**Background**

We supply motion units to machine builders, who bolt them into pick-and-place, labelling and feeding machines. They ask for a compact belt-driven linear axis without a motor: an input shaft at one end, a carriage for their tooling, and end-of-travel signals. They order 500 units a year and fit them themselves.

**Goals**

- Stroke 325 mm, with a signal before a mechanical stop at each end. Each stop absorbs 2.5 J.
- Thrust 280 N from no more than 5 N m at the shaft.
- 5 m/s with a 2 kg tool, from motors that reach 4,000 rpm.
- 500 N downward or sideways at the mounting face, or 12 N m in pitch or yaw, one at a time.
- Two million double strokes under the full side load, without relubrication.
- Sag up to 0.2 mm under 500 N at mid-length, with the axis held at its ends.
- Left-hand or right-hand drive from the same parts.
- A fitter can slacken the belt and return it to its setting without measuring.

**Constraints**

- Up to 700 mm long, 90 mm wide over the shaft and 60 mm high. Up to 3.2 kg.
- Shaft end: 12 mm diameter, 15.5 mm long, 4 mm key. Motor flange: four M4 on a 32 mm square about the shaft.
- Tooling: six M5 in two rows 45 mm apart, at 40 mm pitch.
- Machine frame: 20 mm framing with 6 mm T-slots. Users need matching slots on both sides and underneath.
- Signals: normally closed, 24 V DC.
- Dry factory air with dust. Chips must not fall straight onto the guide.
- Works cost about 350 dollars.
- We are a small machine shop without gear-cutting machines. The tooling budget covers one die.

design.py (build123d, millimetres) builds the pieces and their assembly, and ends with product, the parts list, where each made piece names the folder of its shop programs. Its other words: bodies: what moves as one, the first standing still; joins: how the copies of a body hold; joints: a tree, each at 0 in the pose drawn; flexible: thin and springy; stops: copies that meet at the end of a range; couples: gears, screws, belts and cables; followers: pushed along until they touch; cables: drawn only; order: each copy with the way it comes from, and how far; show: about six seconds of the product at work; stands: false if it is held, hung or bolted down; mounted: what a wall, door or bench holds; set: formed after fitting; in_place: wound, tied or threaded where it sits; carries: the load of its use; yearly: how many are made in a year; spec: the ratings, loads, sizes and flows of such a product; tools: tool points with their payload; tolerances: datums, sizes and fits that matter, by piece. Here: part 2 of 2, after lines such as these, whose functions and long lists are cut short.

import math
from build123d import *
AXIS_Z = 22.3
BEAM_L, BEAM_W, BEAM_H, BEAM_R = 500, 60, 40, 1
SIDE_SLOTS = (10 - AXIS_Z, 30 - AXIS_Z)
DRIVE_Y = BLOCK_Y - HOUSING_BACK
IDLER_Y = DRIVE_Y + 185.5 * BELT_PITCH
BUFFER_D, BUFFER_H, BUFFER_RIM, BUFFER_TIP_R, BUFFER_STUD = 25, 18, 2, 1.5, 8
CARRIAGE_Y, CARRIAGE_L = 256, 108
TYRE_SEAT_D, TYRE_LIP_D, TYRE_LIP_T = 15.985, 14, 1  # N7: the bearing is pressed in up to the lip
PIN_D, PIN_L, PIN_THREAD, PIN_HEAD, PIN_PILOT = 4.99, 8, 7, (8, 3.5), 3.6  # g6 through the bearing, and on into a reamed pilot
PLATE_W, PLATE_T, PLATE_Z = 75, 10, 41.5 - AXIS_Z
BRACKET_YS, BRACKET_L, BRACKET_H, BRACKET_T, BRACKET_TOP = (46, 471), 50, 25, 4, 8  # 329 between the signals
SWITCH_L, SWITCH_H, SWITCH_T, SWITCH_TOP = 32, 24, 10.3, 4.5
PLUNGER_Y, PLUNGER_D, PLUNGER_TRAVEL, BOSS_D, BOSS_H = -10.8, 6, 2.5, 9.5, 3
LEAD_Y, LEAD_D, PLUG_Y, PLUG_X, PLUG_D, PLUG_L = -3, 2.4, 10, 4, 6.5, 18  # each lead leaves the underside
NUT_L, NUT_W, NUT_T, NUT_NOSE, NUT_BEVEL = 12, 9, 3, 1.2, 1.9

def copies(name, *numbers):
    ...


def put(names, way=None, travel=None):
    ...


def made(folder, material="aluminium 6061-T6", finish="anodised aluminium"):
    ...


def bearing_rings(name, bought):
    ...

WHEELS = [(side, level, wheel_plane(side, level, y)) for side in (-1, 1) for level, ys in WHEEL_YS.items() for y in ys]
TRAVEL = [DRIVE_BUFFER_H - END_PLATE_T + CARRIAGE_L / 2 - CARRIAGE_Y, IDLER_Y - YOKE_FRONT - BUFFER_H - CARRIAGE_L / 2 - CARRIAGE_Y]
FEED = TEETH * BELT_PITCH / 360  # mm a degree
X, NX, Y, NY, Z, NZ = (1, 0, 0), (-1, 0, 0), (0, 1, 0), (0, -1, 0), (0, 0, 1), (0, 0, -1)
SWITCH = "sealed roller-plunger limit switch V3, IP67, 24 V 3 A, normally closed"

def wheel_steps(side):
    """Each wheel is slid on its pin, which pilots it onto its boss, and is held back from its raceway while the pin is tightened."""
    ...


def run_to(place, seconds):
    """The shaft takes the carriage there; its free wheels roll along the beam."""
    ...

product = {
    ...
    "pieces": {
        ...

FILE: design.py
        "Raceway strip": made("raceway_strip", "stainless spring steel 301", "stainless steel"),
        "End plate": made("end_plate"),
        "Adapter block": made("adapter_block"),
        "Drive housing": made("drive_housing"),
        "Drive shaft": made("drive_shaft", "steel C45", "nickel"),
        "Drive pulley": made("drive_pulley"),
        "Pulley flange": made("pulley_flange", "stainless steel 303", "stainless steel"),
        "Idler housing": made("idler_housing"),
        "Idler yoke": made("idler_yoke"),
        "Idler pulley": made("idler_pulley"),
        "Idler sleeve": made("idler_sleeve", "stainless steel 303", "stainless steel"),
        "Carriage body": made("carriage_body"),
        "Wheel carrier": made("wheel_carrier"),
        "Tyre": made("tyre", "bearing steel 100Cr6", "steel"),
        "Belt clamp": made("belt_clamp", "stainless steel 304", "stainless steel"),
        "Carriage plate": made("carriage_plate"),
        "Switch bracket": made("switch_bracket"),
        # The belt is set to 300 N a run, so that the slack run stays taut at 280 N of thrust.
        "Belt": {"bought": "toothed belt 20 AT3, open length, polyurethane with steel cords", "material": "TPU", "finish": "#f1f0e4 plastic", "grams": 52},
        "Buffer": {"bought": "conical rubber buffer 25 x 18 on an M6 stud, cut to 8, 3 J", "material": "rubber NR", "finish": "black rubber", "grams": 13,
                   "threads": [{"male": True, "d": 6, "pitch": 1, "from": [0, 0, 0], "to": [0, 0, -BUFFER_STUD]}]},
        "Drive buffer": {"bought": "parabolic rubber buffer 20 x 24 on an M6 stud, cut to 8, 70 Shore A, 3 J", "material": "rubber NR", "finish": "black rubber", "grams": 11,
                         "threads": [{"male": True, "d": 6, "pitch": 1, "from": [0, 0, 0], "to": [0, 0, -BUFFER_STUD]}]},
        **bearing_rings("Drive", "BEARING 6202"),
        **bearing_rings("Idler", "BEARING 698"),
        **bearing_rings("Wheel", "BEARING 625"),
        "Circlip": {"bought": "internal circlip DIN 472 35 x 1.5", "material": "spring steel", "finish": "blackened steel", "flexible": True},
        "Shaft seal": {"bought": "rotary shaft seal 15 x 35 x 5 NBR", "material": "rubber NBR", "finish": "black rubber", "grams": 8},
        "End cap": {"bought": "sealing end cap 35 x 5 NBR", "material": "rubber NBR", "finish": "black rubber", "grams": 8},
        "Shaft key": {"bought": "parallel key DIN 6885 A 4 x 4 x 12", "material": "steel C45", "finish": "steel"},
        "Pulley key": {"bought": "parallel key DIN 6885 A 5 x 5 x 14", "material": "steel C45", "finish": "steel"},
        "Dowel": {"bought": "ISO2338 3x12"},
        "Idler axle": {"bought": "ISO2338 5x32"},
        # Every screw goes in with medium threadlocker, but for the belt's and the carrier's setting screws, which lock each other.
        "Wheel pin": {"bought": "precision socket shoulder screw 5 g6 x 8, M4 x 7, class 12.9", "material": "alloy steel 42CrMo4", "finish": "steel",
                      "threads": [{"male": True, "d": 4, "pitch": 0.7, "from": [0, 0, -PIN_L], "to": [0, 0, -PIN_L - PIN_THREAD]}]},
        "Block screw": {"bought": "ISO4762 M4x25"},
        "Housing screw": {"bought": "ISO4762 M4x20"},
        "Idler screw": {"bought": "ISO4762 M4x65", "finish": "zinc steel"},
        "Tension screw": {"bought": "ISO10642 M8x20", "finish": "zinc steel"},
        "Stop screw": {"bought": "ISO4026 M6x16", "finish": "zinc steel"},
        "Lock nut": {"bought": "ISO4032 M6", "finish": "zinc steel"},
        "Carrier screw": {"bought": "ISO7380 M4x12"},
        "Carrier washer": {"bought": "ISO7089 M4"},  # 300 HV, captive on its screw
        "Draw screw": {"bought": "ISO4762 M3x12", "finish": "zinc steel"},
        "Lock screw": {"bought": "ISO4762 M4x10", "finish": "zinc steel"},
        "Clamp screw": {"bought": "ISO10642 M4x12"},
        "Plate screw": {"bought": "ISO4762 M4x8", "finish": "blackened steel"},
        "Bracket screw": {"bought": "ISO7045 M3x8", "finish": "zinc steel"},
        "Switch screw": {"bought": "ISO7045 M3x14", "finish": "zinc steel"},
        "Switch washer": {"bought": "small washer 3.2 x 6 x 0.5, ISO 7092", "material": "mild steel S235", "finish": "zinc steel"},
        "T-nut": {"bought": "T-slot nut M3 for slot 6", "material": "mild steel S235", "finish": "zinc steel",
                  "threads": [{"male": False, "d": 3, "pitch": 0.5, "from": [NUT_NOSE, 0, 0], "to": [-NUT_T, 0, 0]}]},
        "Limit switch": {"bought": SWITCH, "material": "PBT-GF30", "finish": "black plastic", "grams": 14},
        "Switch plug": {"bought": "moulded M5 sensor plug, 2 poles, IP67", "material": "PVC", "finish": "black plastic", "grams": 2},
        "Switch plunger": {"bought": SWITCH, "material": "stainless steel 304", "finish": "stainless steel", "grams": 2},
    },
    "bodies": {
        "frame": ["Beam-1"],
        "shaft": ["Drive shaft-1", "Shaft key-1", "Pulley key-1", "Drive pulley-1", "Pulley flange-1", *copies("Drive bearing inner ring", 1, 2)],
        "idler": ["Idler pulley-1", *copies("Idler bearing outer ring", 1, 2)],
        "carriage": ["Carriage body-1", "Wheel carrier-1", "Carriage plate-1", "Belt clamp-1", "Draw screw-1", "Lock screw-1", *copies("Carrier screw", 1, 2), *copies("Carrier washer", 1, 2),
                     *copies("Clamp screw", 1, 2), *copies("Plate screw", 1, 2, 3, 4), *copies("Dowel", 5, 6), *copies("Wheel pin", *range(1, 9)), *copies("Wheel bearing inner ring", *range(1, 9))],
        **{f"wheel {n}": [f"Tyre-{n}", f"Wheel bearing outer ring-{n}"] for n in range(1, 9)},
        **{f"plunger {n}": [f"Switch plunger-{n}"] for n in (1, 2)},
    },
    "joins": [
        *[[f"Dowel-{n}", host, "press"] for host, numbers in (("Beam-1", (1, 2, 3, 4)), ("Carriage body-1", (5, 6))) for n in numbers],
        *[[f"Drive bearing inner ring-{n}", "Drive shaft-1", "press"] for n in (1, 2)],
        *[[f"Idler bearing outer ring-{n}", "Idler pulley-1", "press"] for n in (1, 2)],
        *[[f"Wheel bearing outer ring-{n}", f"Tyre-{n}", "press"] for n in range(1, 9)],
        *[["Beam-1", name, "stake"] for name in copies("Raceway strip", 1, 2, 3, 4)],
        *[[name, "Drive shaft-1", "press"] for name in ("Shaft key-1", "Pulley key-1", "Drive pulley-1", "Pulley flange-1")],
        ["Idler axle-1", "Idler yoke-1", "press"],
        ["Shaft seal-1", "Drive housing-1", "press"], ["End cap-1", "Drive housing-1", "press"],
    ],
    "joints": [
        {"name": "shaft", "type": "hinge", "on": "frame", "moves": "shaft", "at": [0, DRIVE_Y, AXIS_Z], "axis": NX, "range": [t / FEED for t in TRAVEL]},
        {"name": "carriage", "type": "slide", "on": "frame", "moves": "carriage", "at": [0, CARRIAGE_Y, AXIS_Z], "axis": Y, "range": TRAVEL},
        {"name": "idler", "type": "hinge", "on": "frame", "moves": "idler", "at": [0, IDLER_Y, AXIS_Z], "axis": NX},
        *[{"name": f"wheel {n}", "type": "hinge", "on": "carriage", "moves": f"wheel {n}", "at": list(plane.origin + Vector(0, CARRIAGE_Y, AXIS_Z)), "axis": list(plane.z_dir * (side * level))}
          for n, (side, level, plane) in enumerate(WHEELS, 1)],
        *[{"name": f"switch {n}", "type": "slide", "on": "frame", "moves": f"plunger {n}", "axis": Z, "range": [-PLUNGER_TRAVEL, 0],
           "at": [BEAM_W / 2 + BRACKET_T + SWITCH_T / 2, y + PLUNGER_Y, AXIS_Z + SIDE_SLOTS[1] + SWITCH_TOP]} for n, y in enumerate(BRACKET_YS, 1)],
    ],
    "couples": [
        {"follows": "carriage", "drive": "shaft", "ratio": FEED, "between": ["Carriage body-1", "Drive pulley-1"], "belt": "Belt-1"},
        {"follows": "idler", "drive": "shaft", "ratio": 1, "between": ["Idler pulley-1", "Drive pulley-1"], "belt": "Belt-1"},
    ],
    "followers": [{"joint": f"switch {n}", "between": [f"Switch plunger-{n}", "Carriage plate-1"], "toward": 1} for n in (1, 2)],
    "stops": [{"joint": "carriage", "at": at, "between": ["Carriage body-1", name]} for name, at in zip(("Drive buffer-1", "Buffer-1"), TRAVEL)],
    # The unit is sold without motor, brake or controller. Its one rail is the controller's 24 V DC, 10 mA an input:
    # each normally closed switch has a two-core lead, supply in and limit signal back, that ends in a keyed plug.
    "cables": [{"d": LEAD_D, "finish": "black rubber", "through": [
        ["frame", [BEAM_W / 2 + BRACKET_T + 3, y + LEAD_Y, AXIS_Z + SIDE_SLOTS[1] + SWITCH_TOP - SWITCH_H], NZ],
        ["frame", [BEAM_W / 2 + PLUG_X, y + PLUG_Y, PLUG_D / 2], Y]]} for y in BRACKET_YS],
    "order": [
        put("Beam-1"),
        put(copies("Raceway strip", 1, 2, 3, 4), Y, 510),  # a head of rollers is then drawn through the beam: it seats the strips and closes the ribs
        put(copies("T-nut", 1, 2), NY, 90), put(copies("T-nut", 3, 4), Y, 90),
        {"group": "carrier", "steps": [put("Wheel carrier-1"), *wheel_steps(1)]},
        {"group": "carriage", "steps": [put("Carriage body-1"), *wheel_steps(-1), put("@carrier", X, 30),
                                        put(copies("Carrier washer", 1, 2), Z, 10), put(copies("Carrier screw", 1, 2), Z, 20),
                                        put(["Draw screw-1", "Lock screw-1"], NY, 20), put(copies("Dowel", 5, 6), Z, 15)]},
        # Once it is in the beam the carrier is drawn up until play is gone, locked and clamped. In service the plate comes off,
        # and the slackened belt is lifted out of the opening, through which a key reaches both setting screws; its ends stay clamped.
        put("@carriage", Y, 310),
        put(copies("Dowel", 1, 2), NY, 15), put(copies("Dowel", 3, 4), Y, 15),
        put("End plate-1", NY, 15),
        {"group": "block", "steps": [put("Adapter block-1"), put("Drive buffer-1", Y, 15)]},
        put("@block", NY, 35), put(copies("Block screw", 1, 2, 3, 4), NY, 30),
        {"group": "shaft", "steps": [put("Drive shaft-1"), put("Pulley key-1", Z, 15), put("Drive pulley-1", NX, 40), put("Pulley flange-1", NX, 20),
                                     put(["Drive bearing inner ring-1", "Drive bearing outer ring-1"], X, 40), put(["Drive bearing inner ring-2", "Drive bearing outer ring-2"], NX, 15)]},
        {"group": "head", "steps": [put("Drive housing-1"), put("Circlip-2", NX, 15), put("@shaft", X, 60), put("Circlip-1", X, 30),
                                    put("Shaft seal-1", X, 30), put("End cap-1", NX, 15), put("Shaft key-1", Z, 10)]},
        put("@head", NY, 15), put(copies("Housing screw", 1, 2), NZ, 30),
        {"group": "idler", "steps": [put("Idler pulley-1"), put(["Idler bearing inner ring-1", "Idler bearing outer ring-1"], X, 12),
                                     put("Idler sleeve-1", NX, 30), put(["Idler bearing inner ring-2", "Idler bearing outer ring-2"], NX, 12)]},
        {"group": "yoke", "steps": [put("Idler yoke-1"), put("Buffer-1", NY, 15), put("@idler", Z, 35), put("Idler axle-1", X, 40)]},
        put("@yoke", Y, 30),
        {"put": ["Belt-1"], "in_place": "threaded"},
        put("Belt clamp-1", Z, 10), put(copies("Clamp screw", 1, 2), Z, 15),
        put("Idler housing-1", Y, 60), put(copies("Idler screw", 1, 2, 3, 4), Y, 75),
        put("Tension screw-1", Y, 25), put(copies("Stop screw", 1, 2), Y, 20), put(copies("Lock nut", 1, 2), Y, 12),
        put("Carriage plate-1", Z, 15), put(copies("Plate screw", 1, 2, 3, 4), Z, 20),
        put(copies("Switch bracket", 1, 2), X, 15), put(copies("Bracket screw", 1, 2, 3, 4), X, 15),
        *[put([f"Limit switch-{n}", f"Switch plunger-{n}"], X, 15) for n in (1, 2)], put(copies("Switch washer", 1, 2, 3, 4), X, 5), put(copies("Switch screw", 1, 2, 3, 4), X, 20),
        put(copies("Switch plug", 1, 2), X, 20),  # each comes moulded on its switch's lead
    ],
    "show": [run_to(160, 1.5), run_to(-180, 2.5), run_to(0, 1.5)],
    "tools": [{"on": "Carriage plate-1", "at": [0, CARRIAGE_Y, AXIS_Z + PLATE_Z + PLATE_T], "payload_kg": 50}],
    "carries": [{"on": ["Carriage plate-1"], "newtons": 500}],
    "stands": False, "mounted": ["Beam-1"],
    "tolerances": {"Tyre": {"features": [{"at": [TYRE_SEAT_D / 2, 0, 0], "size": "JS5"}]}},
    "spec": {"size": [626, 78, 51.5], "grams": 2570,
             "work": [{"drive": "shaft", "by": "motor", "out": "carriage", "travel": 325, "newtons": 280}],
             "loads": [{"on": "Carriage plate-1", "newtons": 500, "way": X}, {"joint": "shaft", "newton_metres": 5}],
             "mates": [["Drive housing-1", "holes 32"], ["Carriage plate-1", "M5"]]},
}
